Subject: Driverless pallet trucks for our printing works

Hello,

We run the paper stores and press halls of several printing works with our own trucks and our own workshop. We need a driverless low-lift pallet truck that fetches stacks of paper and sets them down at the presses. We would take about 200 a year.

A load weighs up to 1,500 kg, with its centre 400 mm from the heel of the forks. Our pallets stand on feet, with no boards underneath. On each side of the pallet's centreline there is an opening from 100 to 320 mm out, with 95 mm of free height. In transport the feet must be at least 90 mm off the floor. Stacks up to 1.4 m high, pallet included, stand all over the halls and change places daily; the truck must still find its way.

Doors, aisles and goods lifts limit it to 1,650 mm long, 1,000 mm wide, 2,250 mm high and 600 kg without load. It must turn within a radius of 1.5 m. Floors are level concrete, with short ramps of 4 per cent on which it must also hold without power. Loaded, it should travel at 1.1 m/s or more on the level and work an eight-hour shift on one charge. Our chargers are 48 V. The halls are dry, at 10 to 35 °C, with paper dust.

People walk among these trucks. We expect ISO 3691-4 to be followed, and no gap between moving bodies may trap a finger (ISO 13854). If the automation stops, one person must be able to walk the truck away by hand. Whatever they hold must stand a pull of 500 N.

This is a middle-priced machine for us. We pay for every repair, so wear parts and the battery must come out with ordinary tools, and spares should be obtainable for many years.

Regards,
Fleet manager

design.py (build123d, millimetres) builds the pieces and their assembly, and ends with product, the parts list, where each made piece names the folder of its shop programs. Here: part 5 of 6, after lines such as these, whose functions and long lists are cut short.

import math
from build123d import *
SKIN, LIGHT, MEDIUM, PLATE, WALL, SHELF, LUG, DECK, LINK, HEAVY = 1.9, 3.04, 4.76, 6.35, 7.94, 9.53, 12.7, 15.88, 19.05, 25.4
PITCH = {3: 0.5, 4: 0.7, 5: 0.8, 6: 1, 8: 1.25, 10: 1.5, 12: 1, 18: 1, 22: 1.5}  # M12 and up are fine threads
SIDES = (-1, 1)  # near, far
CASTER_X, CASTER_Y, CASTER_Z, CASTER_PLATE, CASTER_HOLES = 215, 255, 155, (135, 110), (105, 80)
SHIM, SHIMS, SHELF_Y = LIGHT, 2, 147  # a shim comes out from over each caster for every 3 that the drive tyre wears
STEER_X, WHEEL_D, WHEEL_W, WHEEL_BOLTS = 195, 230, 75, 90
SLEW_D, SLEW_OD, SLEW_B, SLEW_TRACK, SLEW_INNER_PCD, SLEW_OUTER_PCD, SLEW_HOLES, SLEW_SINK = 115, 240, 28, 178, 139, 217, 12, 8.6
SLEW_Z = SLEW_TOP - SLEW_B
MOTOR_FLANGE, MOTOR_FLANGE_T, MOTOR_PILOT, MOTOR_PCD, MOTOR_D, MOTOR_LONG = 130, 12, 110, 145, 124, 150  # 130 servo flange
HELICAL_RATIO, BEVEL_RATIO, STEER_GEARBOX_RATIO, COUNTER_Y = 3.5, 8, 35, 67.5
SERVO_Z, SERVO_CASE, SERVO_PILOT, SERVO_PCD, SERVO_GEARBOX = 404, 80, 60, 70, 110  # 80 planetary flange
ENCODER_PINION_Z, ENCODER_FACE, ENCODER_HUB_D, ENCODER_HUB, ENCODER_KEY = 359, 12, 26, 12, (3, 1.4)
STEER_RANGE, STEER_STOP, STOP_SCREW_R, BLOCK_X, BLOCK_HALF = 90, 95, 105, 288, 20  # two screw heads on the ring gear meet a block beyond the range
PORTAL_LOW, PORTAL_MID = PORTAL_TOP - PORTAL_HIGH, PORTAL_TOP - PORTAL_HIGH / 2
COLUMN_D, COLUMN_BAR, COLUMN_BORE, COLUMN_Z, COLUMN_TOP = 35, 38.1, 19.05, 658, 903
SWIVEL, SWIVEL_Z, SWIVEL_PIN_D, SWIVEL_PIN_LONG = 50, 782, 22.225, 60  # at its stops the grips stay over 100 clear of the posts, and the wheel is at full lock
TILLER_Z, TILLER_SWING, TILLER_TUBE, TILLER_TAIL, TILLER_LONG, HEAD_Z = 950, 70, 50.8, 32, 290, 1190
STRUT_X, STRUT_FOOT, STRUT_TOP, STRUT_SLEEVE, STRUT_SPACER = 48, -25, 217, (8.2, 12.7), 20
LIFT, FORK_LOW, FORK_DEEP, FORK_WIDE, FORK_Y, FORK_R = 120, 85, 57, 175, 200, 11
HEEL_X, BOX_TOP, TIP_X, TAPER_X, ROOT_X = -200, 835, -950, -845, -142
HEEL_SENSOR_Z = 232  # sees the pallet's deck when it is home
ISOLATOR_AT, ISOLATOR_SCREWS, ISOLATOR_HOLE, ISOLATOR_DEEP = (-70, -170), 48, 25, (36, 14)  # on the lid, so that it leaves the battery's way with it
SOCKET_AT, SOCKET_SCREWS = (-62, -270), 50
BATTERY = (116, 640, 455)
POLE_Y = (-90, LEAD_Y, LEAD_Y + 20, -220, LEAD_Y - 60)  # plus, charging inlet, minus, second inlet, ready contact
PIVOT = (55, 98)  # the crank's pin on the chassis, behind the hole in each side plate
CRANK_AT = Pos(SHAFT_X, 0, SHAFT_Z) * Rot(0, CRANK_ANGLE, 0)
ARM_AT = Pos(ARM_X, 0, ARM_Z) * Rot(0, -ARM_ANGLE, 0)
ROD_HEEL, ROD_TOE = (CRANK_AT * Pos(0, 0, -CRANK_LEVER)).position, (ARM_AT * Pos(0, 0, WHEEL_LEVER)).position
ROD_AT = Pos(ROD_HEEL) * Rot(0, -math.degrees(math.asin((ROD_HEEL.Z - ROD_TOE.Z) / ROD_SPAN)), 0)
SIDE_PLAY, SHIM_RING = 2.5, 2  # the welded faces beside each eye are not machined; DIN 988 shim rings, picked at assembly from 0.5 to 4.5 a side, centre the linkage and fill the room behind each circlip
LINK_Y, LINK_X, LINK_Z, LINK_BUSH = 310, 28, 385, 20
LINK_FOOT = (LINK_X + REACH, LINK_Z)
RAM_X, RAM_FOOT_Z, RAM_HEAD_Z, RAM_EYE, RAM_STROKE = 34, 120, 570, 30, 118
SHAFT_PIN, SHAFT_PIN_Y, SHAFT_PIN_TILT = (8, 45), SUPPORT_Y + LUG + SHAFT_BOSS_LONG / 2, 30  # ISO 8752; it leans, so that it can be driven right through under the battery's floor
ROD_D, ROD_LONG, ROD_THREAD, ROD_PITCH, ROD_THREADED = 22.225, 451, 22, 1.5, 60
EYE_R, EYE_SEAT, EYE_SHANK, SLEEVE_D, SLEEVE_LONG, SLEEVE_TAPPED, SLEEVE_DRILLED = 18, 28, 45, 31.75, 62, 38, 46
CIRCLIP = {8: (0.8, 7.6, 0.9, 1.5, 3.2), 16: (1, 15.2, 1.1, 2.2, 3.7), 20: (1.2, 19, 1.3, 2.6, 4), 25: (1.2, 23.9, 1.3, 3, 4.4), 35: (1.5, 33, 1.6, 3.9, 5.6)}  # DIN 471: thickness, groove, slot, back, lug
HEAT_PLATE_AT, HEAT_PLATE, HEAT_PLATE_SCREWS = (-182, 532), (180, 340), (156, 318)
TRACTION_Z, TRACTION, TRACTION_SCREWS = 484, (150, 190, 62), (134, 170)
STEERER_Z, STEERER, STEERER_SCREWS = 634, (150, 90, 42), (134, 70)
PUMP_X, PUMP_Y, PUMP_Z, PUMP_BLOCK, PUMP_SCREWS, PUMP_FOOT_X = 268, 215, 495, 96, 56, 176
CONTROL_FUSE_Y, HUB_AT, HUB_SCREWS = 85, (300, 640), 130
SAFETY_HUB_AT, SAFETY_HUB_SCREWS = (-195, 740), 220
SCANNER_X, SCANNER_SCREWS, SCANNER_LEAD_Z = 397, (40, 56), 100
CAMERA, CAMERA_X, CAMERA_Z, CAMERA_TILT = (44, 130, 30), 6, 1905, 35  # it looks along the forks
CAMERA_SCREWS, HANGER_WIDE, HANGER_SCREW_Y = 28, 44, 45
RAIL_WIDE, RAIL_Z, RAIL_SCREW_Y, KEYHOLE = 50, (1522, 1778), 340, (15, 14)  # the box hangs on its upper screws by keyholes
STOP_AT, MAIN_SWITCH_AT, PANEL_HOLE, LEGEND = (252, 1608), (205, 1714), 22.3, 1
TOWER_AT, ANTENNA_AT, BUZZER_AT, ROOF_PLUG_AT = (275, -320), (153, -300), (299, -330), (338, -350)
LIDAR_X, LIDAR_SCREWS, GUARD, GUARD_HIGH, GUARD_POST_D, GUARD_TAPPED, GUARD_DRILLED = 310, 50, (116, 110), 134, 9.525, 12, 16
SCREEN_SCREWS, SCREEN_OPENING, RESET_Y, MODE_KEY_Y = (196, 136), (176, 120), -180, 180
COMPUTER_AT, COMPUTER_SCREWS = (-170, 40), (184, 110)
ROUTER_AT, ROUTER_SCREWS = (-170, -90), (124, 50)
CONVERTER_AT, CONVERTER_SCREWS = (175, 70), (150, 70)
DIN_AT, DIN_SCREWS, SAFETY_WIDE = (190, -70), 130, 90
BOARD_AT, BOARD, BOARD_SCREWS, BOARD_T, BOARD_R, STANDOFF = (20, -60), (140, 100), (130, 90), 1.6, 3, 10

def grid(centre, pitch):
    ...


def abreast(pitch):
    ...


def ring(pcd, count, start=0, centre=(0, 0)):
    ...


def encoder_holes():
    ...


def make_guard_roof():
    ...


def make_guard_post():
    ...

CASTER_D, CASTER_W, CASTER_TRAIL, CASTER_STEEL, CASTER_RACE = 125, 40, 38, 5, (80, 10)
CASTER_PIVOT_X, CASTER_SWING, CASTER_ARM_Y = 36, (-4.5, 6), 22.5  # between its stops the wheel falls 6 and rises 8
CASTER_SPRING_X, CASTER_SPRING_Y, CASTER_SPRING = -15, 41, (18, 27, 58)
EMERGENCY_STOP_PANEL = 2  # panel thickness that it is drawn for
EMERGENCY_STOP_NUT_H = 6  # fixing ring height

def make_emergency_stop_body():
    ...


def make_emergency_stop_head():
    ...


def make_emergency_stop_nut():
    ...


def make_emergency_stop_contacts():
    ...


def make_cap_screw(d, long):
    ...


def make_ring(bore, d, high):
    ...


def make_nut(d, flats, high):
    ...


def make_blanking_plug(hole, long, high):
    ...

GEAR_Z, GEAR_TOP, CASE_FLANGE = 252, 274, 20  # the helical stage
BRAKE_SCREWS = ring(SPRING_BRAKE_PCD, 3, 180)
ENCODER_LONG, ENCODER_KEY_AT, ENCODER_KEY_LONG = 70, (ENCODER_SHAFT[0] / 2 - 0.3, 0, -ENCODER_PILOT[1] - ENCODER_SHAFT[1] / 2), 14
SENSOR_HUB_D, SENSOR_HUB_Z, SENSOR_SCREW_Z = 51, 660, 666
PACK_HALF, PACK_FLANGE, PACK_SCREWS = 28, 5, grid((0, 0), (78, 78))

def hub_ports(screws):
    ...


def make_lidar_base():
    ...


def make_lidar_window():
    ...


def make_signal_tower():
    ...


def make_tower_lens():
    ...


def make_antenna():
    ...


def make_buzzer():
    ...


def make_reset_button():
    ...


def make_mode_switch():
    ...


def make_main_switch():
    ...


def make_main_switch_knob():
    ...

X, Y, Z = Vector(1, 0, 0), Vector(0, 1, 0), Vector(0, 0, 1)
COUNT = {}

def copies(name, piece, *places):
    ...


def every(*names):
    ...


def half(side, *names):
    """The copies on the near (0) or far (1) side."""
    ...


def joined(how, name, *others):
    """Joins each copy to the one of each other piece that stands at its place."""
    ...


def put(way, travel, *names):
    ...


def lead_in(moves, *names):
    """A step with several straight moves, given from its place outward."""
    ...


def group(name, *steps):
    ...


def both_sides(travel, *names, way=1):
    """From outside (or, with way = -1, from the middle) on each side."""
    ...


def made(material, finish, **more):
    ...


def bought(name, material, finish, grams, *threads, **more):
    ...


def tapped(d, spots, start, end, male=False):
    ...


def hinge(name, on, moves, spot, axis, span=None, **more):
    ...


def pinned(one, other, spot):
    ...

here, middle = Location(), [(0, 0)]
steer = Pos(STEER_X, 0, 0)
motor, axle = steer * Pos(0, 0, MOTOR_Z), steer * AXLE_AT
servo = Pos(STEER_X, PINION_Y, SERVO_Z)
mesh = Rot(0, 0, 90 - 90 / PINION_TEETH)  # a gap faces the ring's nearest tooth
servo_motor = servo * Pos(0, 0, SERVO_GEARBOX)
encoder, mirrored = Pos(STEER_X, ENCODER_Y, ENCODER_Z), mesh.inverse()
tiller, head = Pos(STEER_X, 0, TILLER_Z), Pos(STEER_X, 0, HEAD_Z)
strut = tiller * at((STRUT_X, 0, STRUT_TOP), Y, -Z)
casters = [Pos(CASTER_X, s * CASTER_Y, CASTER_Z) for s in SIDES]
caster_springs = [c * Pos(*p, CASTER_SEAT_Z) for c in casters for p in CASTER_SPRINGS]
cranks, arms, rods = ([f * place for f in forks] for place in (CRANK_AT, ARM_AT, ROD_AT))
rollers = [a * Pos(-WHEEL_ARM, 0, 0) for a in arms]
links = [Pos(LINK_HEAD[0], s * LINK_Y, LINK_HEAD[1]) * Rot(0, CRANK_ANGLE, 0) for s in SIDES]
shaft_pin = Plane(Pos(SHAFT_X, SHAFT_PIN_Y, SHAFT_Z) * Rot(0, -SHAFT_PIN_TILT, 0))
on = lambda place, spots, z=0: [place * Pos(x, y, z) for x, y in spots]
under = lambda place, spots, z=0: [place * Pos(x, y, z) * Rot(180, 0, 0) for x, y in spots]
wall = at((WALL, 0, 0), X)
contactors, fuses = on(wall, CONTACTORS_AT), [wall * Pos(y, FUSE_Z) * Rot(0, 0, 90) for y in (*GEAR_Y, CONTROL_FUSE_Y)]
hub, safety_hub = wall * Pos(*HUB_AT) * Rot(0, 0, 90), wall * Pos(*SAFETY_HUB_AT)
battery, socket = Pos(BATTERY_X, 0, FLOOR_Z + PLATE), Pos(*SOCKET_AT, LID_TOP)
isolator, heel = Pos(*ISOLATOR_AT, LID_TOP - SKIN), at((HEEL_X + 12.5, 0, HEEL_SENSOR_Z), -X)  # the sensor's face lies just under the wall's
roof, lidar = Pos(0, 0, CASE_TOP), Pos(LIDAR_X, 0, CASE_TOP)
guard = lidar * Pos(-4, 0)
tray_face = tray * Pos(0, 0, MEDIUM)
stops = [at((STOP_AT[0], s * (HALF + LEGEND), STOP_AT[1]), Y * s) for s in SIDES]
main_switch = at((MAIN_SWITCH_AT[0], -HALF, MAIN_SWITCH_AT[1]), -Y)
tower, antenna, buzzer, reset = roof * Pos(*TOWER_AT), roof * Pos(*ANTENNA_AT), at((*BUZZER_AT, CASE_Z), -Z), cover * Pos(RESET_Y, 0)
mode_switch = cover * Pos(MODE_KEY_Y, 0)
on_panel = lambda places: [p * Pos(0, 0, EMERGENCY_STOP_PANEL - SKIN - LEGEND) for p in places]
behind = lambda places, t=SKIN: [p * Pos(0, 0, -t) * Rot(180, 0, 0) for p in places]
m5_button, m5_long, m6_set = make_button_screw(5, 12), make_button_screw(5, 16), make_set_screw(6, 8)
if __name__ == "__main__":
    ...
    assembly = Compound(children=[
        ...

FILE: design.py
        *copies("Board screw", make_cap_screw(3, 6), *on(tray_face, grid(BOARD_AT, BOARD_SCREWS), STANDOFF + BOARD_T)),  # Board screw
        *copies("Stop legend", make_ring(PANEL_HOLE, 58, LEGEND), *[p * Pos(0, 0, -LEGEND) for p in stops]),  # Stop legend
        *copies("Emergency stop body", make_emergency_stop_body(), *stops),  # Emergency stop body
        *copies("Emergency stop head", make_emergency_stop_head(), *stops),  # Emergency stop head
        *copies("Emergency stop nut", make_emergency_stop_nut(), *on_panel(stops)),  # Emergency stop nut
        *copies("Emergency stop contacts", make_emergency_stop_contacts(), *stops),  # Emergency stop contacts
        *copies("Main switch", make_main_switch(), main_switch),  # Main switch
        *copies("Main switch knob", make_main_switch_knob(), main_switch),  # Main switch knob
        *copies("Signal tower", make_signal_tower(), tower),  # Signal tower
        *copies("Signal tower lens", make_tower_lens(), tower),  # Signal tower lens
        *copies("Antenna", make_antenna(), antenna),  # Antenna
        *copies("Roof plug", make_blanking_plug(PANEL_HOLE, 5, 6), roof * Pos(*ROOF_PLUG_AT)),  # Roof plug
        *copies("Buzzer", make_buzzer(), buzzer),  # Buzzer
        *copies("Reset button", make_reset_button(), reset),  # Reset button
        *copies("Mode switch", make_mode_switch(), mode_switch),  # Mode switch
        *copies("Panel nut", make_nut(22, 27, 5), *behind([tower, antenna, buzzer, main_switch, reset, mode_switch])),  # Panel nut
        *copies("Navigation lidar", make_lidar_base(), lidar),  # Navigation lidar
        *copies("Navigation lidar window", make_lidar_window(), lidar),  # Navigation lidar window
        *copies("Lidar screw, thread lock", m5_button, *under(lidar, ring(LIDAR_SCREWS, 3), -SKIN)),  # Lidar screw, thread lock
        *copies("Guard post", make_guard_post(), *on(guard, grid((0, 0), GUARD), GUARD_HIGH / 2)),  # Guard post
        *copies("Guard roof", make_guard_roof(), guard * Pos(0, 0, GUARD_HIGH)),  # Guard roof
        *copies("Guard screw, thread lock", m5_button, *under(guard, grid((0, 0), GUARD), -SKIN), *on(guard, grid((0, 0), GUARD), GUARD_HIGH + MEDIUM)),  # Guard screw, thread lock
    ])

    S235, S355, DC01, CRMO = "mild steel S235", "structural steel S355", "steel DC01", "alloy steel 42CrMo4"
    RED, BLACK, ZINC, OILED = "#c20c30 paint", "#17191e paint", "zinc steel", "blackened steel"
    SLEWING = "slewing ring, sealed crossed roller bearing 115 x 240 x 28 with plain screw holes, static 135 kN"
    GEARBOX = "helical-bevel wheel gearbox 28:1, upright, in oil, with taper roller bearings and lip seals, wheel load 1120 kg"
    MOTOR = "permanent-magnet servo motor 48 V 1570 W, 5 N m at 3000 rpm, 130 flange, with two-channel magnetic encoder for safe speed"
    SERVO = "servo motor 48 V 400 W, 1.27 N m at 3000 rpm, with absolute encoder and planetary gearbox 35:1, size 80, output on taper roller bearings for 4800 N radial"
    BRAKE, WHEEL = "spring-applied brake 6 N m (the 8 N m size with fewer springs), 24 V, bore 19, 103 x 49.8, with its steel friction flange", "polyurethane drive wheel 230 x 75 on a cast-iron rim, 5 holes"
    CASTER, ROLLER = "spring-loaded swivel castor, top plate 135 x 110, 125 x 40 polyurethane, 400 kg; two springs 4.5 x 27, 7 coils, free length 67", "polyurethane load wheel 80 x 70 on a steel core, seats 47, 900 kg"
    ANGLE, GAS_SPRING = "hollow-shaft angle sensor, bore 35, two channels, 24 V", "gas spring with eyes 8/18, stroke 80, length 245, 300 N"
    ISOLATOR = "battery isolator switch 60 V 200 A with covered studs and a red handle that locks off"
    ENCODER = "absolute multiturn safety encoder, two channels, PL d, 24 V 1.5 W, CANopen Safety, 58 clamping flange, keyed shaft 10 x 20"
    CYLINDER = "hydraulic cylinder 50/30 x 118, single acting, eye ends for 25 mm pins, 180 bar"
    POWER_PACK = "hydraulic power pack 48 V 1.2 kW, gear pump 1.6 cm3, 0.6 l tank, relief valve 120 bar, check and flow valves, lowering valve with a sprung button to open it by hand"
    HEAD, STOP = "tiller head with throttle, belly button, horn and lift keys, 24 V, CAN", "emergency stop button 22 mm, 40 mm head, twist release, 2 NC"
    SCANNER, LIDAR = "safety laser scanner 24 V 4 W, PL d, 180 degrees, 16 switched fields", "navigation lidar 24 V 5 W, 360 degrees, Ethernet"
    TOWER, SWITCH, CONTACTS = "LED signal tower 24 V 3 W, green and white, M22 stem", "rotary main switch 22 mm, 2 poles, 60 V 10 A", "charging connector 60 V 60 A with two copper contacts"
    stud = tapped(22, middle, -14, 0, male=True)
    photo_sensor = bought("photoelectric sensor M18 x 1, 24 V, diffuse, M12 plug", "brass", "nickel", 60, *tapped(18, middle, -36, 11, male=True))
    proximity = bought("inductive proximity switch M12 x 1, 24 V, 4 mm", "brass", "nickel", 25, *tapped(12, middle, -38, 0, male=True))
    safe_proximity = {**proximity, "bought": "inductive safety switch M12 x 1, 24 V, 4 mm, two self-tested outputs (OSSD), PL d"}
    shim_ring = lambda bore, d, grams: bought(f"shim ring {bore} x {d} x {SHIM_RING}, steel, DIN 988", "steel", "steel", grams)
    sensor_nut = bought("thin nut M18 x 1", "brass", "nickel", 7, *tapped(18, middle, 0, 4))
    bush = lambda name, grams: bought(name, "mild steel strip with sintered bronze and PTFE lining", "tin-plated steel", grams)
    circlip = lambda d, grams: bought(f"shaft circlip DIN 471 {d} x {CIRCLIP[d][0]}, groove {CIRCLIP[d][1]} x {CIRCLIP[d][2]}", "spring steel", "blackened spring steel", grams, flexible=True)
    spring_pin = lambda d, long, grams: bought(f"slotted spring pin ISO 8752 {d} x {long}, heavy duty", "spring steel", OILED, grams)

    cable_bush = lambda hole, long: bought(f"push-in cable bush {hole} x {long}", "rubber", "black rubber", round(hole * (long + 4) / 130, 1))
    fuse = lambda amps: bought(f"bolted fuse 80 V {amps} A in its holder", "PA6-GF30 V0", "#d9c9a0 plastic", 110)
    key = lambda size, long: bought(f"parallel key DIN 6885 B {size} x {size} x {long}", "steel C45", "steel", round(size * size * long * 0.00785))

    own = {
        **dict.fromkeys(["Chassis shell", "Rear wall", "Deck", "Caster shelf", "Shelf rib", "Foot bar", "Nut bar", "Hood post", "Bumper plate", "Box front", "Box rib", "Box rail",
                         "Battery floor", "Battery guide", "Fork nose", "Fork conduit", "Cowl strap"], made(S235, RED)),
        **dict.fromkeys(["Pivot lug", "Deck lug", "Switch lug", "Ram foot lug", "Shaft plate", "Shaft boss", "Root plate", "Box lug", "Ram head lug", "Fork", "Arm plate"], made(S355, RED)),
        **dict.fromkeys(["Control box", "Box floor", "Near box side", "Far box side", "Box cover", "Camera cowl"], made(DC01, RED)),
        **dict.fromkeys(["Bumper hoop", "Hoop tab", "Hood filler", "Servo saddle", "Encoder bracket", "Portal beam", "Portal end", "Portal leg", "Portal foot", "Steering stop", "Cable stay", "Pump bracket", "Tiller hub", "Tiller cheek", "Tiller stop", "Tiller arm",
                         "Tiller boss", "Strut lug", "Near post", "Far post", "Post cap", "Top beam", "Post foot", "Case rail", "Camera hanger", "Guard roof", "Guard post"], made(S235, BLACK)),
        **dict.fromkeys(["Headstock", "Steering column", "Swivel arm", "Swivel pin", "Crank tube", "Bell crank", "Upper link", "Rod eye", "Crosshead", "Arm cheek", "Arm web"], made(S355, BLACK)),
        **dict.fromkeys(["Battery lid", "Lid end"], made(DC01, BLACK)),
        **dict.fromkeys(["Pivot pin", "Link pin", "Crank pin", "Ram pin", "Rod pin"], made(CRMO, OILED)),
        "Tiller pin": made(CRMO, ZINC),
        **dict.fromkeys(["Ring gear", "Steering pinion", "Encoder pinion", "Wheel axle"], made(CRMO, OILED)),
        **dict.fromkeys(["Wheel sleeve", "Wheel spacer", "Mounting plate", "Caster shim", "Battery keeper"], made(S235, ZINC)),
        "Push rod": made(S355, BLACK, threads=tapped(22, middle, ROD_LONG - ROD_THREADED + 5, ROD_LONG, male=True)),
        "Adjuster sleeve": made(S355, BLACK, threads=tapped(22, middle, SLEEVE_LONG - SLEEVE_TAPPED, SLEEVE_LONG)),
        "Battery box": made(S235, RED, threads=[{"male": False, "d": 18, "pitch": PITCH[18], "from": [HEEL_X, 0, HEEL_SENSOR_Z], "to": [HEEL_X + PLATE, 0, HEEL_SENSOR_Z]}]),
        "Hood": made("ABS", "#14171d plastic"),
        "Cross panel": made(DC01, "#a4a5a9 paint"),
        "Heat plate": made("aluminium 6061-T6", "aluminium"),
        "Crank bush": made("phosphor bronze", "bronze"),
        "Crank shaft": made(CRMO, "ground steel"),
        "Strut spacer": made("acetal (POM)", "black plastic"),
        "IO board": made("FR4", "green"),
    }
    screws = {
        "ISO4762 M3x6": ["Board screw"], "ISO4762 M4x8": ["Screen screw", "Handle screw", "Module screw, thread lock"], "ISO4762 M5x16": ["Scanner screw, thread lock"],
        "ISO4762 M5x10": ["Hub screw, thread lock", "Filler screw, thread lock", "Angle sensor screw, thread lock"], "ISO4762 M6x10": ["Switchgear screw, thread lock", "Plate screw, thread lock"],
        "ISO4762 M6x12": ["Hoop screw, thread lock", "Controller screw, thread lock", "Charging block screw, thread lock"], "ISO4762 M5x60": ["Brake screw, thread lock"],
        "ISO4762 M6x16": ["Heat plate screw, thread lock", "Pack screw", "Servo screw, thread lock", "Bracket screw, thread lock", "Battery screw, thread lock"], "ISO4762 M4x12": ["Encoder screw, thread lock"], "ISO4762 M8x12": ["Case screw, thread lock"],
        "ISO4762 M8x16": ["Tiller hub screw, thread lock"], "ISO4762 M8x25": ["Motor screw, thread lock"], "ISO4762 M8x30": ["Slewing ring screw, thread lock"], "ISO4762 M8x75": ["Ring gear screw, thread lock"],
        "ISO4762 M8x20": ["Caster screw, thread lock", "Portal screw, thread lock", "Saddle screw, thread lock", "Pump screw, thread lock", "Pump foot screw, thread lock"],
        "ISO4762 M10x20": ["Steering stop screw, thread lock"], "ISO4762 M10x25": ["Wheel screw, thread lock", "Portal foot screw, thread lock"], "ISO4762 M10x30": ["Post screw, thread lock"],
        "ISO7380 M5x12": ["Lid screw, thread lock", "Plug screw", "Head screw, thread lock", "Camera screw, thread lock", "Cover screw, thread lock", "Lidar screw, thread lock", "Guard screw, thread lock"],
        "ISO7380 M5x8": ["Hanger screw, thread lock"], "ISO7380 M5x16": ["Panel screw, thread lock"], "ISO4762 M5x25": ["Cowl screw, thread lock"], "ISO7380 M6x12": ["Hood screw", "Isolator screw, thread lock"],
        "ISO4026 M6x8": ["Pinion set screw, thread lock", "Encoder set screw, thread lock", "Sensor set screw, thread lock", "Rod set screw, thread lock"], "ISO7089 M6": ["Hood washer"], "ISO7089 M8": ["Portal washer"],
        "CLINCH M5": ["Clinch nut"], "CLINCH M6": ["Plate nut"], "BEARING 6204": ["Wheel bearing outer ring", "Wheel bearing inner ring"],
    }
    units = {
        "Safety edge": bought("pressure-sensitive safety edge 25 x 21, EPDM, self-adhesive, four wires, 920 long", "rubber", "black rubber", 345),
        "Flank edge": bought("pressure-sensitive safety edge 25 x 45, EPDM, self-adhesive, four wires, 375 long", "rubber", "black rubber", 230),
        "Caster plate": bought(CASTER, "steel", ZINC, 760), "Caster fork": bought(CASTER, "steel", ZINC, 1100), "Caster arm": bought(CASTER, "steel", ZINC, 370),
        "Caster spring": bought(CASTER, "spring steel", "black paint", 80), "Caster wheel": bought(CASTER, "polyurethane", "dark grey rubber", 900),
        "Slewing outer ring": bought(SLEWING, "bearing steel", "ground steel", 3971), "Slewing inner ring": bought(SLEWING, "bearing steel", "ground steel", 2829),
        "Gearbox housing": bought(GEARBOX, "cast iron", "dark grey paint", 14500, *tapped(8, ring(SLEW_INNER_PCD, SLEW_HOLES), SLEW_Z, SLEW_Z - CASE_FLANGE + 2)),
        "Gearbox input": bought(GEARBOX, "steel", "ground steel", 550), "Gearbox countershaft": bought(GEARBOX, "steel", "ground steel", 1700),
        "Gearbox output": bought(GEARBOX, "steel", "ground steel", 3400, *tapped(10, ring(WHEEL_BOLTS, 5), 15, 33)),
        "Drive wheel rim": bought(WHEEL, "cast iron", "dark grey paint", 4500), "Drive tyre": bought(WHEEL, "polyurethane", "#4a3a34 rubber", 1300),
        "Drive motor stator": bought(MOTOR, "aluminium", "black paint", 6200, *tapped(5, BRAKE_SCREWS, MOTOR_LONG, MOTOR_LONG - 14)),
        "Drive motor rotor": bought(MOTOR, "steel", "steel", 3300), "Drive encoder": bought(MOTOR, "PA6", "green plastic", 40),
        "Motor key": key(6, 32), "Brake key": key(6, 18), "Pinion key": key(6, 32), "Encoder key": key(ENCODER_KEY[0], ENCODER_KEY_LONG),
        "Brake body": bought(BRAKE, S235, ZINC, 1439), "Brake armature": bought(BRAKE, S235, "nitrided grey steel", 348), "Brake disc": bought(BRAKE, "steel hub, aluminium disc with linings", "black linings", 144),
        "Steering gearbox": bought(SERVO, "steel", "steel", 2400, *tapped(6, ring(SERVO_PCD, 4, 45), 0, 13)), "Steering gearbox output": bought(SERVO, "steel", "ground steel", 880),
        "Steering gearbox sun": bought(SERVO, "steel", "ground steel", 30), "Steering motor stator": bought(SERVO, "aluminium", "black paint", 950),
        "Steering motor rotor": bought(SERVO, "steel", "steel", 420), "Steering encoder": bought(SERVO, "PA6", "green plastic", 20),
        "Wheel angle encoder": bought(ENCODER, "aluminium", "yellow paint", 400, *tapped(4, encoder_holes(), 0, 8)), "Wheel angle encoder shaft": bought(ENCODER, "stainless steel 304", "ground steel", 50),
        "Angle sensor": bought(ANGLE, "PA6-GF30", "black plastic", 110),
        "Angle sensor hub": bought(ANGLE, "aluminium", "aluminium", 75, {"male": False, "d": 6, "pitch": PITCH[6], "from": [0, -SENSOR_HUB_D / 2, SENSOR_SCREW_Z], "to": [0, -COLUMN_D / 2, SENSOR_SCREW_Z]}),
        "Column boot": bought("rubber boot for a 35 shaft", "rubber", "black rubber", 70),
        "Tiller switch": safe_proximity, **dict.fromkeys(["Lift switch", "Home switch"], proximity), "Switch nut": bought("thin nut M12 x 1", "brass", "nickel", 4, *tapped(12, middle, 0, 4)),
        **dict.fromkeys(["Tip sensor", "Heel sensor", "Load sensor"], photo_sensor), **dict.fromkeys(["Tip sensor nut", "Heel sensor nut", "Load sensor nut"], sensor_nut),
        "Tiller bush": bush("flanged composite bush 16 x 18 x 12, flange 24", 6.5), "Headstock bush": bush("flanged composite bush 35 x 39 x 26, flange 47", 54),
        "Link bush": bush("PTFE-lined plain bearing ISO 3547, 20 x 23 x 20", 15), "Pivot bush": bush("PTFE-lined plain bearing ISO 3547, 20 x 23 x 25", 19),
        **dict.fromkeys(["Arm bush", "Rod bush"], bush("flanged composite bush 20 x 23 x 21.5, flange 30", 20)), "Eye bush": bush("PTFE-lined plain bearing ISO 3547, 25 x 28 x 25", 24),
        "Tiller circlip": circlip(16, 0.7), "Strut circlip": circlip(8, 0.2), "Column circlip": circlip(35, 4),
        **dict.fromkeys(["Pivot circlip", "Link circlip"], circlip(20, 1.3)), **dict.fromkeys(["Crank circlip", "Ram circlip"], circlip(25, 1.9)),
        **dict.fromkeys(["Pivot shim", "Link shim", "Arm shim", "Pivot pin shim", "Link pin shim"], shim_ring(20, 28, 4.7)),
        **dict.fromkeys(["Ram shim", "Ram pin shim", "Crank pin shim"], shim_ring(25, 35, 7.4)), "Shaft shim": shim_ring(30, 42, 10.6),
        "Shaft spring pin": spring_pin(*SHAFT_PIN, 10.8), "Axle spring pin": spring_pin(5, 40, 3.8),
        "Strut pin": bought("clevis pin 8 x 68 with head and circlip groove", "steel", ZINC, 31),
        "Gas spring tube": bought(GAS_SPRING, S235, "black paint", 98), "Gas spring rod": bought(GAS_SPRING, "steel C35", "black chrome", 68),
        "Tiller head": bought(HEAD, "PA6-GF30", "#1b1d22 plastic", 1400), "Belly button": bought(HEAD, "PA6", "#7a2a22 plastic", 40), "Throttle": bought(HEAD, "PA6", "#6b6e73 plastic", 25),
        "Battery": bought("lithium iron phosphate battery 48 V 120 Ah in a steel case, with protection, management, thermistors, a 150 A fuse and touch-proof sockets", "steel", "#2d4a73 paint", 90000),
        "Battery pad": bought("self-adhesive solid rubber D-profile 20 x 14, 60 long, EPDM, 60 Shore A", "rubber", "black rubber", 17),
        "Charging plug": bought("charging socket 48 V 80 A with its cap", "PA6-GF30 V0", "black plastic", 260, *tapped(5, abreast(SOCKET_SCREWS), 0, 13)),
        "Isolator": bought(ISOLATOR, "PA6-GF30 V0", "black plastic", 260, *tapped(6, abreast(ISOLATOR_SCREWS), 0, -13), *tapped(4, middle, SKIN + 8, SKIN)),
        "Isolator handle": bought(ISOLATOR, "PA6", "red plastic", 18),
        "Adjuster nut": bought("thin nut DIN 439 M22 x 1.5", "steel", ZINC, 43, *tapped(22, middle, 0, 11)),
        "Load wheel core": bought(ROLLER, "steel", "steel", 730), "Load wheel tyre": bought(ROLLER, "polyurethane", "#4a3a34 rubber", 185),
        "Cylinder barrel": bought(CYLINDER, "steel", "black paint", 3300), "Cylinder rod": bought(CYLINDER, "steel, hard chromed", "chrome", 2300),
        "Power pack block": bought(POWER_PACK, "aluminium", "aluminium", 2600, *[t for s in SIDES for t in tapped(6, PACK_SCREWS, s * PACK_HALF, s * (PACK_HALF - 14))],
                                   *[{"male": False, "d": 8, "pitch": PITCH[8], "from": [-PUMP_BLOCK / 2, s * PUMP_SCREWS / 2, 0], "to": [16 - PUMP_BLOCK / 2, s * PUMP_SCREWS / 2, 0]} for s in SIDES]),
        "Power pack motor": bought(POWER_PACK, "steel", "black paint", 4800), "Power pack tank": bought(POWER_PACK, "HDPE", "white plastic", 700),
        "Traction controller": bought("traction motor controller 48 V, 60 A lasting, 150 A peak, with precharge from its key input, brake output and safe torque off, CAN", "aluminium", "black plastic", 2000),
        "Steering controller": bought("steering servo controller 48 V, 12 A lasting, 35 A peak, with precharge from its key input and safe torque off, CAN", "aluminium", "black plastic", 650),
        **dict.fromkeys(["Main contactor", "Pump contactor"], bought("DC contactor 48 V 125 A with mirror contact, coil 24 V with diode", "PA6-GF30 V0", "light grey plastic", 430)),
        "Main fuse": fuse(80), "Pump fuse": fuse(50),
        "Safety hub": bought("safe I/O module 24 V 8 A, PL d, CANopen Safety, with an M23 trunk for bus and supply, an M12 bus outlet and 12 x M12 ports, each two safe inputs, counters or 2 A outputs with read-back", "PA6-GF30 V0", "yellow plastic", 520),
        "Control fuse": fuse(10), "Sensor hub": bought("passive distribution box 24 V, 8 x M12", "PA6-GF30 V0", "orange plastic", 240),
        "Safety scanner": bought(SCANNER, "aluminium", "yellow paint", 520, *tapped(5, grid((0, 0), SCANNER_SCREWS), 0, 13)), "Safety scanner window": bought(SCANNER, "PC", "black plastic", 150),
        "Charging block": bought(CONTACTS, "PA6", "black plastic", 130), "Charging contact": bought(CONTACTS, "copper", "copper", 41),
        "Box grommet": cable_bush(30, 5), "Tiller grommet": cable_bush(12, 5), "Beam grommet": cable_bush(25, 5), "Post grommet": cable_bush(25, 5), "Duct bush": cable_bush(25, 20), "Deck bush": cable_bush(25, 16),
        "Skirt bush": cable_bush(25, 6), "Floor bush": cable_bush(25, 6), "Column grommet": cable_bush(19, 10), "Rib bush": cable_bush(12, 13),
        "Shaft plug": bought("push-in blanking plug 34 for 6 mm plate", "rubber", "black rubber", 4), "Roof plug": bought("push-in blanking plug 22, domed", "rubber", "#8a0a24 rubber", 3),
        "Hood plug": bought("push-in blanking plug 34 for 3 mm sheet", "rubber", "black rubber", 3),
        "Lead grommet": bought("edge grommet for a slot 76 x 30 in 6 mm plate", "rubber", "black rubber", 6), "Wall grommet": bought("edge grommet for a slot 84 x 156 in 8 mm plate", "rubber", "black rubber", 16),
        "Rivet nut": bought("blind rivet nut M5, flat head, sheet 0.5-3, steel", ZINC, ZINC, 1.96, *tapped(5, middle, -6.5, -12)),
        "Grease nipple": bought("grease nipple M6, DIN 71412 A, straight", ZINC, ZINC, 3.1, *tapped(6, middle, -5.5, 0, male=True)),
        "Pallet camera": bought("depth camera 24 V 6 W, Ethernet", "aluminium", "black paint", 320,
                                *[{"male": False, "d": 5, "pitch": PITCH[5], "from": [x, y, 0], "to": [x, y - math.copysign(12, y), 0]} for x, y in grid((0, 0), (CAMERA_SCREWS, CAMERA[1]))]),
        "Touch screen": bought("touch screen 7 inch, 24 V 6 W, Ethernet", "ABS", "black plastic", 600, *tapped(4, grid((0, 0), SCREEN_SCREWS), 0, 8)),
        "Navigation computer": bought("fanless navigation computer 24 V 30 W, with CAN and Ethernet", "aluminium", "aluminium", 1700),
        "Network switch": bought("Ethernet switch with wireless client and 24 V on its ports, 24 V 6 W, antenna outside", "aluminium", "dark blue paint", 380),
        "Converter": bought("DC converter 48 V to 24 V 10 A, fused", "aluminium", "aluminium", 750),
        "DIN rail": bought("DIN rail 35 x 7.5, 150 long", "steel", ZINC, 49),
        "Safety controller": bought("safety controller 24 V 8 W, PL d, CANopen Safety master, with speed monitor, timed outputs and its clip for a 35 rail", "PA6", "yellow plastic", 620),
        "Board standoff": bought("hexagon standoff M3 x 10, male and female", "brass", "nickel", 2, *tapped(3, middle, -6, 0, male=True), *tapped(3, middle, STANDOFF, STANDOFF - 7)),
        "Stop legend": bought("yellow legend disc 58 for a 22 mm stop button", "ABS", "#f0b020 plastic", 2.5),
        "Emergency stop body": bought(STOP, "pa6", "black plastic", 14, *tapped(22, middle, -13, -0.5, male=True)), "Emergency stop head": bought(STOP, "pa6", "red plastic", 14),
        "Emergency stop nut": bought(STOP, "pa6", "grey plastic", 4, *tapped(22, middle, -EMERGENCY_STOP_PANEL - EMERGENCY_STOP_NUT_H, -EMERGENCY_STOP_PANEL)),
        "Emergency stop contacts": bought(STOP, "pa6", "grey plastic", 28),
        "Main switch": bought(SWITCH, "PA6", "#3a0f22 plastic", 90, *stud), "Main switch knob": bought(SWITCH, "PA6", "light grey plastic", 8),
        "Signal tower": bought(TOWER, "PC", "white plastic", 125, *stud), "Signal tower lens": bought(TOWER, "PC", "#35e884 plastic", 70),
        "Antenna": bought("WLAN antenna 2.4 and 5 GHz, M22 stem", "ABS", "dark grey plastic", 60, *stud), "Buzzer": bought("panel buzzer 24 V 0.5 W, 22 mm", "ABS", "light grey plastic", 30, *stud),
        "Reset button": bought("reset push button 22 mm, 24 V, 1 NO", "PA6", "blue plastic", 30, *stud), "Panel nut": bought("panel nut M22 x 1.5", "PA6", "black plastic", 2, *tapped(22, middle, 0, 5)),
        "Mode switch": bought("key switch 22 mm, 24 V, two positions, 1 NO and 1 NC", "PA6", "black plastic", 45, *stud),
        "Navigation lidar": bought(LIDAR, "aluminium", "light grey paint", 450, *tapped(5, ring(LIDAR_SCREWS, 3), 0, 13)), "Navigation lidar window": bought(LIDAR, "PC", "black plastic", 180),
    }

    pins = lambda *numbers: [f"{name}-{k}" for name in ("Link pin", "Link pin shim", "Link circlip") for k in numbers]
    bodies = {
        "chassis": ["Chassis shell-1"],
        "steering": every("Slewing inner ring", "Gearbox housing", "Ring gear", "Ring gear screw, thread lock", "Steering stop screw, thread lock", "Drive motor stator", "Drive encoder", "Motor screw, thread lock",
                          "Brake body", "Brake armature", "Brake screw, thread lock"),
        "column": every("Steering column", "Swivel arm", "Swivel pin", "Column circlip", "Column grommet", "Angle sensor hub", "Sensor set screw, thread lock", "Column boot", "Tiller hub", "Tiller hub screw, thread lock",
                        "Tiller cheek", "Tiller stop", "Tiller switch", "Tiller pin", "Tiller circlip") + half(0, "Strut pin", "Strut circlip", "Strut spacer") + ["Switch nut-1", "Switch nut-2"],
        "drive wheel": every("Gearbox output", "Drive wheel rim", "Drive tyre", "Wheel screw, thread lock"),
        "countershaft": every("Gearbox countershaft"),
        "drive rotor": every("Drive motor rotor", "Gearbox input", "Motor key", "Brake key", "Brake disc"),
        "steering pinion": every("Steering pinion", "Steering gearbox output", "Pinion key", "Pinion set screw, thread lock"),
        "encoder pinion": every("Encoder pinion", "Wheel angle encoder shaft", "Encoder key", "Encoder set screw, thread lock"),
        "steering rotor": every("Steering motor rotor", "Steering gearbox sun"),
        "tiller": every("Tiller arm", "Tiller boss", "Tiller bush", "Tiller grommet", "Strut lug", "Tiller head", "Belly button", "Throttle", "Head screw, thread lock") + half(1, "Strut pin", "Strut circlip", "Strut spacer"),
        "spring tube": every("Gas spring tube"), "spring rod": every("Gas spring rod"),
        "cylinder": every("Cylinder barrel"), "piston": every("Cylinder rod"),
        "crank": every("Crank tube", "Grease nipple", "Bell crank", "Crank bush", "Crank pin", "Crank pin shim", "Crank circlip", "Pivot pin", "Pivot pin shim", "Pivot shim", "Pivot circlip"),
        "forks": every("Battery box", "Box front", "Box rib", "Rib bush", "Box rail", "Lead grommet", "Fork conduit", "Battery floor", "Battery guide", "Floor bush", "Shaft plate", "Shaft boss", "Root plate", "Box lug", "Ram head lug", "Fork", "Fork nose", "Arm plate",
                       "Tip sensor", "Tip sensor nut", "Heel sensor", "Heel sensor nut", "Isolator", "Isolator handle", "Handle screw", "Isolator screw, thread lock", "Battery", "Battery keeper", "Battery pad", "Battery screw, thread lock",
                       "Battery lid", "Lid end", "Lid screw, thread lock", "Charging plug", "Plug screw", "Crank shaft", "Shaft spring pin", "Shaft shim", "Shaft plug", "Arm shim")
        + pins(2, 4, 5, 6, 7, 8) + half(1, "Ram pin", "Ram pin shim", "Ram circlip"),
    }
    joints = [
        hinge("steer", "chassis", "steering", steer.position, Z, [-STEER_RANGE, STEER_RANGE]),
        hinge("drive", "steering", "drive wheel", axle.position, Y),
        hinge("countershaft", "steering", "countershaft", (STEER_X, COUNTER_Y, GEAR_Z), Z),
        hinge("drive rotor", "steering", "drive rotor", motor.position, Z),
        hinge("steering pinion", "chassis", "steering pinion", servo.position, Z),
        hinge("encoder pinion", "chassis", "encoder pinion", encoder.position, Z),
        hinge("steering rotor", "chassis", "steering rotor", servo_motor.position, Z),
        hinge("tiller swivel", "chassis", "column", (STEER_X, 0, PORTAL_MID), Z, [-SWIVEL, SWIVEL], holds_by="hand"),
        hinge("tiller", "column", "tiller", tiller.position, Y, [0, TILLER_SWING], holds_by="hand"),  # let go, the gas spring raises it to its stop
        hinge("spring eye", "tiller", "spring tube", strut.position, Y),
        {"name": "gas spring", "type": "slide", "on": "spring tube", "moves": "spring rod", "at": list(strut.position), "axis": [0, 0, -1], "range": [-75, 2]},
        hinge("cylinder foot", "chassis", "cylinder", (RAM_X, 0, RAM_FOOT_Z), Y),
        {"name": "lift", "type": "slide", "on": "cylinder", "moves": "piston", "at": [RAM_X, 0, RAM_HEAD_Z], "axis": [0, 0, 1], "range": [-RAM_STROKE, 0]},
        hinge("crank", "chassis", "crank", (PIVOT[0], 0, PIVOT[1]), Y),
        hinge("crank shaft", "crank", "forks", CRANK_AT.position, Y),
    ]
    loops = [pinned("piston", "forks", (RAM_X, 0, RAM_HEAD_Z)), pinned("spring rod", "column", (STEER_X + STRUT_X, 0, TILLER_Z + STRUT_FOOT))]
    wheels, springs = [["drive", "Drive tyre-1"]], []
    ends = [{"joint": "tiller", "at": end, "between": ["Tiller arm-1", "Tiller stop-1"]} for end in (0, TILLER_SWING)]
    ends += [{"joint": "tiller swivel", "at": s * SWIVEL, "between": ["Swivel pin-1", "Portal beam-1"]} for s in SIDES]
    for k, side in enumerate(("near", "far")):
        y = SIDES[k]
        bodies |= {
            f"{side} link": half(k, "Upper link", "Link bush"),
            f"{side} rod": half(k, "Rod eye", "Eye bush", "Adjuster sleeve", "Adjuster nut", "Push rod", "Crosshead", "Rod bush"),
            f"{side} arm": half(k, "Arm cheek", "Arm web", "Arm bush", "Rod pin", "Rod set screw, thread lock", "Wheel axle", "Axle spring pin", "Wheel bearing inner ring", "Wheel sleeve", "Wheel spacer"),
            f"{side} load wheel": half(k, "Load wheel core", "Load wheel tyre", "Wheel bearing outer ring"),
            f"{side} caster": half(k, "Caster fork", "Caster spring"), f"{side} caster arm": half(k, "Caster arm"), f"{side} caster wheel": half(k, "Caster wheel"),
        }
        joints += [
            hinge(f"{side} link", "chassis", f"{side} link", (LINK_FOOT[0], y * LINK_Y, LINK_Z), Y),
            hinge(f"{side} rod", "crank", f"{side} rod", rods[k].position, Y),
            hinge(f"{side} arm", "forks", f"{side} arm", arms[k].position, Y),
            hinge(f"{side} load wheel", f"{side} arm", f"{side} load wheel", rollers[k].position, Y),
            hinge(f"{side} caster", "chassis", f"{side} caster", casters[k].position, Z),
            hinge(f"{side} caster arm", f"{side} caster", f"{side} caster arm", (CASTER_X + CASTER_PIVOT_X, y * CASTER_Y, CASTER_D / 2), Y, list(CASTER_SWING)),  # it droops only into dips in the floor
            hinge(f"{side} caster wheel", f"{side} caster arm", f"{side} caster wheel", (CASTER_X - CASTER_TRAIL, y * CASTER_Y, CASTER_D / 2), Y),
        ]
        loops += [pinned(f"{side} link", "forks", links[k].position), pinned(f"{side} rod", f"{side} arm", ROD_TOE + Y * y * FORK_Y)]
        wheels += [[f"{side} load wheel", f"Load wheel tyre-{k + 1}"], [f"{side} caster wheel", f"Caster wheel-{k + 1}"]]
        ends += [{"joint": f"{side} caster arm", "at": end, "between": half(k, "Caster arm", "Caster fork")} for end in CASTER_SWING]
        springs += [{"copy": copy, "from": [f"{side} caster arm", list(seat.position)], "to": [f"{side} caster", list(seat.position + Z * CASTER_SPRING[2])]}
                    for copy, seat in zip(half(k, "Caster spring"), caster_springs[2 * k:])]  # 650 N a caster as drawn and 50 N/mm, which leaves the drive tyre 2.6 kN empty

    # All welds are MIG fillets, TIG on the 1.9 sheet; each weldment is coated as one.
    joins = [
        *joined("weld", "Chassis shell", "Rear wall", "Deck", "Caster shelf", "Shelf rib", "Nut bar", "Hood post", "Bumper plate"), *joined("weld", "Rear wall", "Deck", "Caster shelf", "Shelf rib", "Foot bar"),
        *joined("weld", "Foot bar", "Shelf rib", "Ram foot lug"), *joined("weld", "Box rib", "Box front", "Battery floor", "Box rail"), *joined("weld", "Box rail", "Box front", "Battery box"),
        *joined("weld", "Deck", "Deck lug", "Switch lug", "Hood post"), *joined("weld", "Caster shelf", "Pivot lug", "Shelf rib"), *joined("weld", "Bumper hoop", "Hoop tab"),
        *joined("weld", "Battery box", "Box front", "Battery floor", "Battery guide", "Fork", "Shaft plate", "Root plate"), *joined("weld", "Box front", "Battery floor", "Box lug", "Ram head lug", "Shaft plate", "Root plate"),
        *joined("weld", "Battery floor", "Battery guide", "Shaft plate", "Root plate"), *joined("weld", "Fork", "Fork nose", "Fork conduit", "Arm plate", "Shaft plate", "Root plate"), *joined("weld", "Battery lid", "Lid end"),
        ["Shaft plate-2", "Shaft boss-1", "weld"], *joined("weld", "Crank tube", "Bell crank"), *joined("weld", "Rod eye", "Adjuster sleeve"), *joined("weld", "Push rod", "Crosshead"), *joined("weld", "Arm web", "Arm cheek"),
        *joined("weld", "Portal beam", "Portal end", "Portal leg", "Headstock", "Cable stay"), *joined("weld", "Portal leg", "Portal foot", "Steering stop"), *joined("weld", "Swivel arm", "Steering column", "Swivel pin"),
        *joined("weld", "Tiller cheek", "Tiller hub", "Tiller stop"), *joined("weld", "Tiller arm", "Tiller boss", "Strut lug"),
        *[[post, c, "weld"] for k, post in enumerate(every("Near post", "Far post")) for c in half(k, "Post cap", "Post foot") + every("Top beam", "Case rail")],
        *joined("weld", "Control box", "Box floor", "Near box side", "Far box side"), *joined("weld", "Box floor", "Near box side", "Far box side"),
        *[[("Box floor-1", "Control box-1")[k % 2], nut, "press"] for k, nut in enumerate(every("Clinch nut"))], *joined("press", "Control box", "Box grommet", "Roof plug", "Plate nut"), *joined("glue", "Bumper hoop", "Safety edge", "Flank edge"),
        *joined("press", "Pivot lug", "Pivot bush"), *joined("press", "Upper link", "Link bush"), *joined("press", "Crank tube", "Crank bush"), *joined("press", "Rod eye", "Eye bush"),
        *joined("press", "Arm cheek", "Arm bush", "Axle spring pin"), *joined("press", "Tiller boss", "Tiller bush"), *joined("press", "Load wheel core", "Wheel bearing outer ring"),
        *joined("press", "Shaft spring pin", "Crank shaft", "Shaft boss"), *joined("press", "Crosshead", "Rod bush"), *joined("press", "Headstock", "Headstock bush"), *joined("press", "Steering column", "Column boot", "Column grommet"),
        *joined("press", "Drive motor rotor", "Motor key", "Brake key"), *joined("press", "Steering gearbox output", "Pinion key"), *joined("press", "Wheel angle encoder shaft", "Encoder key"),
        *joined("press", "Tiller arm", "Tiller grommet"), *joined("press", "Top beam", "Beam grommet"), *joined("press", "Chassis shell", "Duct bush", "Skirt bush"), *joined("press", "Deck", "Deck bush"),
        *joined("press", "Battery floor", "Floor bush"), *joined("press", "Rear wall", "Wall grommet"), *[[post, f"Post grommet-{k + 1}", "press"] for k, post in enumerate(every("Near post", "Far post"))],
        *joined("press", "Box front", "Lead grommet"), *joined("press", "Box rib", "Rib bush"), *joined("press", "Battery box", "Shaft plug"), *joined("press", "Hood", "Hood plug"), *joined("glue", "Battery keeper", "Battery pad"), *joined("clamp", "DIN rail", "Safety controller"),
        *[[tube, nut, "stake"] for tube, nut in zip(["Near post-1"] * 2 + ["Far post-1"] * 2 + ["Top beam-1"] * 4, every("Rivet nut"))],  # drawn before they are set
    ]

    def fork_linkage(k):
        """A wheel arm with its load wheel and push rod."""
        n, mine, pair = k + 1, lambda *names: half(k, *names), lambda name: half(k, name)
        along = ROD_AT.x_axis.direction
        return [
            group(f"rod end {n}", mine("Rod eye"), put(-along, 20, *mine("Adjuster sleeve")), put(Y, 30, *mine("Eye bush"))),
            group(f"rod {n}", mine("Push rod"), put(-along, 20, *mine("Crosshead")), *[put(Y * s, 25, pair("Rod bush")[j]) for j, s in enumerate(SIDES)],
                  put(along, 70, *mine("Adjuster nut")), put(along, 45, f"@rod end {n}")),
            group(f"load wheel {n}", mine("Load wheel core", "Load wheel tyre"), put(Y, 70, *mine("Wheel sleeve")),
                  *[put(Y * s, 20, pair("Wheel bearing outer ring")[j], pair("Wheel bearing inner ring")[j]) for j, s in enumerate(SIDES)]),
            group(f"arm {n}", mine("Arm web"), *[put(Y * s, 20, pair("Arm cheek")[j]) for j, s in enumerate(SIDES)],
                  *[put(Y * s, 25, pair("Arm bush")[j]) for j, s in enumerate(SIDES)],
                  put(-Z, 70, f"@load wheel {n}"), put(-Z, 50, *mine("Wheel spacer")), put(Y, 120, *mine("Wheel axle")), put(-ARM_AT.z_axis.direction, 45, *mine("Axle spring pin")),
                  put(along, 60, f"@rod {n}"), put(Y, 120, *mine("Rod pin")), put(ARM_AT.x_axis.direction, 15, *mine("Rod set screw, thread lock"))),
        ]

    def pin_in(way, number, pin="Link pin", clip="Link circlip", travel=60):
        shim = [put(-way, 8, f"{pin} shim-{number}")] if f"{pin} shim" in COUNT else []
        return [put(way, travel, f"{pin}-{number}"), *shim, put(-way, 8, f"{clip}-{number}")]

    order = [
        group("ram foot", every("Foot bar"), put(Z, 20, "Ram foot lug")),
        group("deck", every("Deck"), put(Z, 20, "Deck lug", "Switch lug")),
        group("chassis", every("Chassis shell"), put(Z, 700, "Caster shelf"), put(-Z, 90, "Pivot lug"), put(-X, 100, "Rear wall"), put(-Z, 100, "Shelf rib"), put(-Z, 75, "@ram foot"),
              put(Z, 520, "@deck"), *both_sides(20, "Nut bar", way=-1), put(X, 30, "Hood post"), put(-Z, 30, "Bumper plate"), put(Y, 30, "Pivot bush"),
              put(Z, 20, "Deck bush"), put(-X, 12, "Skirt bush-1"), put(-Y, 12, "Skirt bush-2"), put(X, 12, "Wall grommet"), put(-Z, 20, "Lift switch-2"), put(-Z, 20, "Switch nut-4"),
              put(-Y, 20, "Lift switch-1"), put(-Y, 40, "Switch nut-3")),
        group("far shaft plate", ["Shaft plate-2"], put(Y, 30, "Shaft boss")),
        group("fork frame", every("Battery box"), put(-Z, 70, "Fork"), put(-Z, 50, "Fork nose"), put(-Z, 70, "Fork conduit"), put(-Z, 70, "Arm plate"), put(Z, 120, "Root plate"), put(X, 200, "Shaft plate-1"), put(X, 200, "@far shaft plate"),
              put(X, 200, "Battery floor"), put(Z, 580, "Battery guide"), put(X, 30, "Box front"), put(-X, 20, "Box rib"), put(Z, 40, "Box rail"), put(X, 40, "Box lug"), put(X, 40, "Ram head lug"),
              put(-X, 15, "Lead grommet"), *both_sides(16, "Rib bush"), lead_in([Z * 490, -X * 40, Z * 100], "Floor bush-1", "Floor bush-2"), lead_in([Z * 20, -X * 40, Z * 560], "Floor bush-3"),
              put(X, 20, "Heel sensor"), put(X, 55, "Heel sensor nut")),
        group("crank", every("Crank tube"), *[put(Y * s, 70, f"Bell crank-{n}") for s, n in ((-1, 2), (-1, 1), (1, 3), (1, 4))], *both_sides(32, "Crank bush"),
              put(-CRANK_AT.z_axis.direction, 10, "Grease nipple")),
        *fork_linkage(0), *fork_linkage(1),
        group("forks", ["@fork frame"], put(-Z, 120, "@crank"), put(-Z, 90, "Shaft shim"), put(Y, 660, "Crank shaft"), put(-shaft_pin.z_dir, 140, "Shaft spring pin"), put(Y, 10, "Shaft plug"),
              put(-Z, 90, "@arm 1"), put(-Z, 90, "@arm 2"), put(-Z, 40, "Arm shim"),
              *[step for n, s in ((5, -1), (6, 1), (7, -1), (8, 1)) for step in pin_in(Y * s, n)],
              *[step for n, s in ((1, 1), (2, -1)) for step in pin_in(Y * s, n, "Crank pin", "Crank circlip", 66)],
              put(-X, 70, "Tip sensor"), put(-X, 20, *half(0, "Tip sensor nut")), put(X, 50, *half(1, "Tip sensor nut"))),
        *[group(f"link {k + 1}", half(k, "Upper link"), put(Y, 25, *half(k, "Link bush"))) for k in (0, 1)],
        group("gearbox", every("Gearbox housing", "Gearbox input", "Gearbox countershaft", "Gearbox output"), put(-Y, 80, "Drive wheel rim", "Drive tyre"), put(-Y, 70, "Wheel screw, thread lock")),
        group("motor", every("Drive motor stator", "Drive motor rotor", "Drive encoder"), put(Y, 10, "Motor key", "Brake key"), put(Z, 30, "Brake body", "Brake armature", "Brake disc"), put(Z, 65, "Brake screw, thread lock")),
        group("column", every("Steering column"), put(Z, 125, "Swivel arm"), put(-Z, 20, "Swivel pin"), put(-Z, 15, "Column grommet")),
        group("portal", every("Portal beam"), put(Z, 60, "Headstock"), put(-X, 10, "Portal end"), put(X, 10, "Portal leg"), put(-Z, 10, "Portal foot"), put(-X, 10, "Steering stop"), put(-Z, 10, "Cable stay"),
              put(-Z, 30, "Headstock bush-1"), put(Z, 30, "Headstock bush-2"), put(Z, 20, "Home switch"), put(Z, 40, "Switch nut-5"), put(Z, 125, "@column"), put(-Z, 45, "Column circlip"),
              put(-Z, 50, "Angle sensor", "Angle sensor hub"), put(-Z, 15, "Angle sensor screw, thread lock"), put(-Y, 15, "Sensor set screw, thread lock")),
        group("servo", every("Servo saddle"), put(Z, 60, "Steering gearbox", "Steering gearbox output", "Steering gearbox sun", "Steering motor stator", "Steering motor rotor", "Steering encoder"),
              put(-Z, 20, "Servo screw, thread lock"), put(mesh.x_axis.direction, 10, "Pinion key"), put(-Z, 50, "Steering pinion"), put(-mesh.x_axis.direction, 12, "Pinion set screw, thread lock")),
        group("encoder", every("Encoder bracket"), put(Z, 40, "Wheel angle encoder", "Wheel angle encoder shaft"), put(-Z, 20, "Encoder screw, thread lock"), put(mirrored.x_axis.direction, 6, "Encoder key"),
              put(-Z, 25, "Encoder pinion"), put(-mirrored.x_axis.direction, 12, "Encoder set screw, thread lock")),
        *[group(f"keeper {k + 1}", half(k, "Battery keeper"), put(-Z, 10, *half(k, "Battery pad"))) for k in (0, 1)],
        group("pump", every("Power pack block"), put(Z, 20, "Power pack motor"), put(-Z, 20, "Power pack tank"), put(Z, 180, *half(0, "Pack screw")), put(-Z, 130, *half(1, "Pack screw")),
              put(-X, 20, "Pump bracket"), put(-X, 25, "Pump screw, thread lock")),
        group("controllers", every("Heat plate"), put(X, 20, "Traction controller", "Steering controller"), put(X, 20, "Controller screw, thread lock")),
        group("lid", every("Battery lid"), *both_sides(10, "Lid end"), put(Z, 20, "Charging plug"), put(-Z, 15, "Plug screw"),
              put(-Z, 20, "Isolator"), put(Z, 15, "Isolator screw, thread lock"), put(Z, 10, "Isolator handle"), put(Z, 35, "Handle screw")),
        group("hoop", every("Bumper hoop"), put(Z, 25, "Hoop tab"), put(X, 30, "Safety edge"), *both_sides(20, "Flank edge")),

        group("tiller arm", every("Tiller arm"), put(Y, 55, "Tiller boss"), *both_sides(10, "Strut lug"), *both_sides(15, "Tiller bush"), put(-X, 10, "Tiller grommet"),
              put(Z, 60, "Tiller head", "Belly button", "Throttle"), *both_sides(15, "Head screw, thread lock")),
        group("tiller", every("Tiller hub"), *both_sides(10, "Tiller cheek"), put(Y, 70, "Tiller stop"), put(Y, 15, "Tiller switch"), put(Y, 50, "Switch nut-1", "Switch nut-2"), put(Z, 80, "@tiller arm"),
              *pin_in(-Y, 1, "Tiller pin", "Tiller circlip", 72), put(X, 40, "Gas spring tube", "Gas spring rod"), put(X, 30, "Strut spacer"),
              *pin_in(-Y, 1, "Strut pin", "Strut circlip", 72), *pin_in(-Y, 2, "Strut pin", "Strut circlip", 72)),
        group("gantry", every("Top beam"), put(-Y, 20, "Near post"), put(Y, 20, "Far post"), put(-Z, 10, "Post cap-1", "Post cap-3"), put(Z, 10, "Post cap-2", "Post cap-4"),
              *both_sides(15, "Post foot", way=-1), put(X, 15, "Case rail"), *both_sides(12, "Post grommet", way=-1), put(-Z, 10, "Beam grommet"),
              put(-X, 15, *half(0, "Rivet nut")), put(Z, 15, *half(1, "Rivet nut"))),
        group("panel", every("Cross panel"), put(-X, 50, "Load sensor"), put(-X, 45, "Load sensor nut-1"), put(X, 30, "Load sensor nut-2")),
        group("camera", every("Camera hanger"), put(-Z, 50, "Pallet camera"), *both_sides(15, "Camera screw, thread lock")),
        group("cowl", every("Camera cowl"), put(-Z, 130, "@camera"), put(Z, 15, "Hanger screw, thread lock")),
        group("control box", every("Control box"), put(-Z, 10, "Box floor"), put(-Y, 10, "Near box side"), put(Y, 10, "Far box side"), *[lead_in([-X * 10, Z * way * 40, X * 40], *every("Clinch nut")[k::2]) for k, way in enumerate((1, -1))], put(X, 280, "Plate nut"), put(-X, 12, "Box grommet"),
              put(Z, 20, "Navigation lidar", "Navigation lidar window"), lead_in([-Z * 50, X * 130], "Lidar screw, thread lock"), put(Z, 20, "Guard post"), lead_in([-Z * 50, X * 160], *half(0, "Guard screw, thread lock")),
              put(Z, 10, "Guard roof"), put(Z, 15, *half(1, "Guard screw, thread lock")), put(Z, 30, "Signal tower", "Signal tower lens"), put(Z, 30, "Antenna"), put(Z, 10, "Roof plug"), put(-Z, 30, "Panel nut-1", "Panel nut-2"),
              put(-Z, 30, "Buzzer"), put(Z, 30, "Panel nut-3"), put(-Y, 30, "Main switch", "Main switch knob"), put(Y, 30, "Panel nut-4"), *both_sides(10, "Stop legend"),
              *both_sides(20, "Emergency stop body", "Emergency stop head"), *both_sides(20, "Emergency stop nut", way=-1), *both_sides(20, "Emergency stop contacts", way=-1)),
        group("electronics", every("Mounting plate"), put(X, 20, "Navigation computer", "Network switch", "Converter", "DIN rail"), put(Y, 130, "Safety controller"), put(X, 15, "Module screw, thread lock"),
              put(X, 15, "Board standoff"), put(X, 15, "IO board"), put(X, 10, "Board screw")),
        group("cover", every("Box cover"), put(X, 40, "Touch screen"), put(-X, 12, "Screen screw"), put(X, 30, "Reset button", "Mode switch"), put(-X, 30, "Panel nut-5", "Panel nut-6")),
        {"put": ["@chassis"]},
        lead_in([Z * 45, -X * 90], "Cylinder barrel", "Cylinder rod"), lead_in([X * 55, -Z * 130], "Ram shim"), lead_in([Y * 78, X * 52, -Z * 130], "Ram pin-1"), *[lead_in([-Y * 10, X * 55, -Z * 130], copy) for copy in ("Ram pin shim-1", "Ram circlip-1")],
        put(-Z, 280, "Slewing outer ring", "Slewing inner ring"), put(-Z, 35, "Slewing ring screw, thread lock"),
        *[put(-Z, 100, *every("Caster shim")[k::SHIMS]) for k in reversed(range(SHIMS))],
        *[put(-Z, 100, *half(k, "Caster plate", "Caster fork", "Caster arm", "Caster spring", "Caster wheel")) for k in (0, 1)], put(-Z, 160, "Caster screw, thread lock"),
        put(-Z, 330, "@gearbox"), put(Z, 60, "Ring gear"), put(Z, 80, "Ring gear screw, thread lock", "Steering stop screw, thread lock"), put(Z, 70, "@motor"), put(Z, 30, "Motor screw, thread lock"),
        put(-X, 200, "@link 1"), put(-X, 200, "@link 2"), put(Z, 60, "Link shim"), *pin_in(Y, 1), *pin_in(-Y, 3),
        put(-X, 180, "@forks"), put(-Z, 60, "Pivot shim"), *[step for n, s in ((1, -1), (2, 1)) for step in pin_in(Y * s, n, "Pivot pin", "Pivot circlip", 220)], *pin_in(Y, 2), *pin_in(-Y, 4), *pin_in(Y, 2, "Ram pin", "Ram circlip", 72),
        put(X, 60, "@controllers"), put(X, 20, "Heat plate screw, thread lock"), lead_in([X * 30, Z * 430], "Main contactor", "Pump contactor"), lead_in([X * 20, Z * 330], "Main fuse", "Pump fuse", "Control fuse", "Sensor hub", "Safety hub"),
        lead_in([X * 95, Z * 430], "Switchgear screw, thread lock", "Hub screw, thread lock"),
        lead_in([X * 5, Z * 490], "@portal"), put(X, 400, "Portal washer"), put(X, 400, "Portal screw, thread lock"), put(Z, 30, "Portal foot screw, thread lock"),
        put(Z, 100, "@servo"), put(Z, 25, "Saddle screw, thread lock"), put(Z, 100, "@pump"), put(Z, 25, "Pump foot screw, thread lock"), put(Z, 200, "@encoder"), put(Z, 20, "Bracket screw, thread lock"),
        put(Z, 600, "Battery"), put(Z, 120, "@keeper 1"), put(Z, 120, "@keeper 2"), put(Z, 120, "Battery screw, thread lock"), put(Z, 70, "@lid"), *both_sides(15, "Lid screw, thread lock"),
        put(Z, 30, "Safety scanner", "Safety scanner window"), put(-Z, 20, "Scanner screw, thread lock"), put(Y, 20, "Charging block", "Charging contact"), put(Y, 20, "Charging block screw, thread lock"),
        put(-Z, 30, "@hoop"), put(-Z, 15, "Hoop screw, thread lock"),
        put(Z, 260, "@gantry"), *both_sides(35, "Post screw, thread lock"), *both_sides(25, "Duct bush", way=-1),
        lead_in([Z * 130, X * 400], "Hood filler"), lead_in([X * 15, -Y * 80, X * 400], "Filler screw, thread lock"), put(Z, 90, "Column boot"), put(Z, 55, "@tiller"), put(X, 20, "Tiller hub screw, thread lock"),
        put(X, 400, "Hood"), put(X, 10, "Hood washer"), put(X, 15, "Hood screw"), put(Y, 10, "Hood plug"),
        put(X, 20, *half(1, "Case screw, thread lock")), lead_in([Z * KEYHOLE[1], X * 30], "@control box"), put(X, 20, *half(0, "Case screw, thread lock")),
        put(X, 280, "@electronics"), put(X, 15, "Plate screw, thread lock"), put(X, 45, "@cover"), put(X, 15, "Cover screw, thread lock"),
        put(-X, 40, "@panel"), put(-X, 20, "Panel screw, thread lock"), put(-X, 90, "@cowl"), put(Z, 15, "Cowl strap"), put(Z, 30, "Cowl screw, thread lock"),
    ]

    # Rails: 48 V from the battery's fused socket through the isolator, the 80 A fuse and two main contactors in series to the traction controller (60 A lasting, 150 A peak)
    #   and the steering controller (12 A, 35 A), and on through the pump contactor and its own 50 A fuse to the pump motor (30 A). Every minus returns to the traction controller's B- stud, and from there to the battery.
    #   48 V, 10 A from the control fuse through the main switch to the converter, and to both controllers' key inputs, which charge their capacitors before the contactors close.
    #   24 V, 10 A from the converter to the computer, network switch, safety controller and IO board. The lidar, camera and screen take their 24 V in the cable from the network switch.
    # Charging: the socket on the lid and the contacts on the far side go to the battery's own inlets, which its management keeps dead until a charger has linked; 40 A.
    # Traction controller: drive motor (three 10 mm2 cores), its encoder and brake, and the tiller head. Steering controller: steering motor, its encoder, the home switch and the tiller's angle sensor. Both are on the IO board's CAN.
    # IO board: signal tower, buzzer, load sensor; through the trunk and the sensor hub the pump contactor, lowering valve, both lift switches, heel sensor and the battery's ready contact.
    # Safety controller, all on two channels: both stop buttons, reset button, mode switch and scanner. One of its outputs gives the 24 V of the pump contactor and lowering valve, only while a lift or a lowering is asked for.
    #   Its trunk carries the safety bus and 24 V, 4 A to the safety hub, a safe I/O module, and the bus goes on from there to the wheel angle encoder. Each circuit has a port of its own there:
    #   in: the three safety edges in series, ended by 8.2 k; each tip sensor; tiller upright; tiller working; wheel speed, straight from the motor's encoder;
    #   out: each main contactor, with its mirror contact read back; each controller's safe torque off; the brake's 24 V, 1 A. One port is spare.
    #   Every stop is ramped by the motor at 1.5 m/s2 at most; after one second at the latest the torque goes off and the brake falls in.
    #   With no ramp the brake alone slows the empty truck at 2.9 m/s2, where it would tip at 3.4, and the laden one at 0.7; the scanner's fields are sized for the laden one and stay so when it is empty. It holds the laden truck on 5 per cent.
    #   A stop button or a safety edge also drops both contactors until reset is pressed. The scanner and the tip sensors only hold the truck, which goes on two seconds after they are clear.
    #   Speed and the wheel angle encoder choose the scanner's field in both modes; if that encoder and the steering motor's differ by 3 degrees, the truck stops.
    #   In a turn the flanks move sideways at 0.2 m/s at most, and stop in 27 of the flank edge's 38; forks first the truck keeps to 0.3 m/s.
    #   Automatic: only while the upright switch is on and the working switch off. A broken lead reads as off.
    #   Manual: only while the working switch is on and the upright switch off, at 0.8 m/s at most. With the operator's legs in the scanner's field it creeps at 0.1 m/s, and stops in 9 of the front edge's 14.
    terminal = lambda place, x, y, z: (place * Pos(x, y, z)).position
    traction = [terminal(wall, HEAT_PLATE_AT[0] + x, TRACTION_Z + 70, SHELF + TRACTION[2] + 10) for x in (-44, -22, 0, 22, 44)]  # U, V, W, B-, B+
    signals = [terminal(wall, HEAT_PLATE_AT[0] + x, TRACTION_Z - 70, SHELF + TRACTION[2] + 10) for x in (-30, -20, -10, 0, 10, 20, 30)]  # safe torque off, key, bus, link, tiller head, encoder and brake, the brake's supply
    steerer = [terminal(wall, HEAT_PLATE_AT[0] + x, STEERER_Z + 25, SHELF + STEERER[2] + 10) for x in (-43, -34, -26, -17, 7, 16, 25, 34, 42)]  # motor, encoder, safety, link, B+, B-, key, home, angle
    (main_in, main_link, main_coil), (second_in, main_out, second_coil), (pump_in, pump_out, pump_coil) = ([terminal(c, x, y, 82) for x, y in ((-15, 12), (15, 12), (0, -14))] for c in contactors)
    main_fuse, pump_fuse, control_fuse = ([terminal(f, s * 30, 0, 36) for s in SIDES] for f in fuses)  # lower, upper
    ports, safe = ([terminal(place, x, y, 30) for x, y in hub_ports(screws)] for place, screws in ((hub, HUB_SCREWS), (safety_hub, SAFETY_HUB_SCREWS)))
    poles = [terminal(battery, -30, y, BATTERY[2] + 5) for y in POLE_Y]
    isolated = [terminal(isolator, -22, s * 16, -ISOLATOR_DEEP[0] - ISOLATOR_DEEP[1] / 2) for s in SIDES]
    computer = [terminal(tray_face, COMPUTER_AT[0] + x, COMPUTER_AT[1] - 55, 65) for x in (-60, -20, 20, 60)]
    router = [terminal(tray_face, ROUTER_AT[0] + x, ROUTER_AT[1] + 20, 42) for x in (-44, -36, -20, 0, 20, 36, 44)]
    converter = [terminal(tray_face, CONVERTER_AT[0] + x, CONVERTER_AT[1] - 36, 50) for x in (30, 50, -52, -44, -36, -28)]
    safety = [terminal(tray_face, DIN_AT[0] + x, DIN_AT[1] + s * 39, 93) for s in SIDES for x in (-34, -17, 0, 17, 34)]
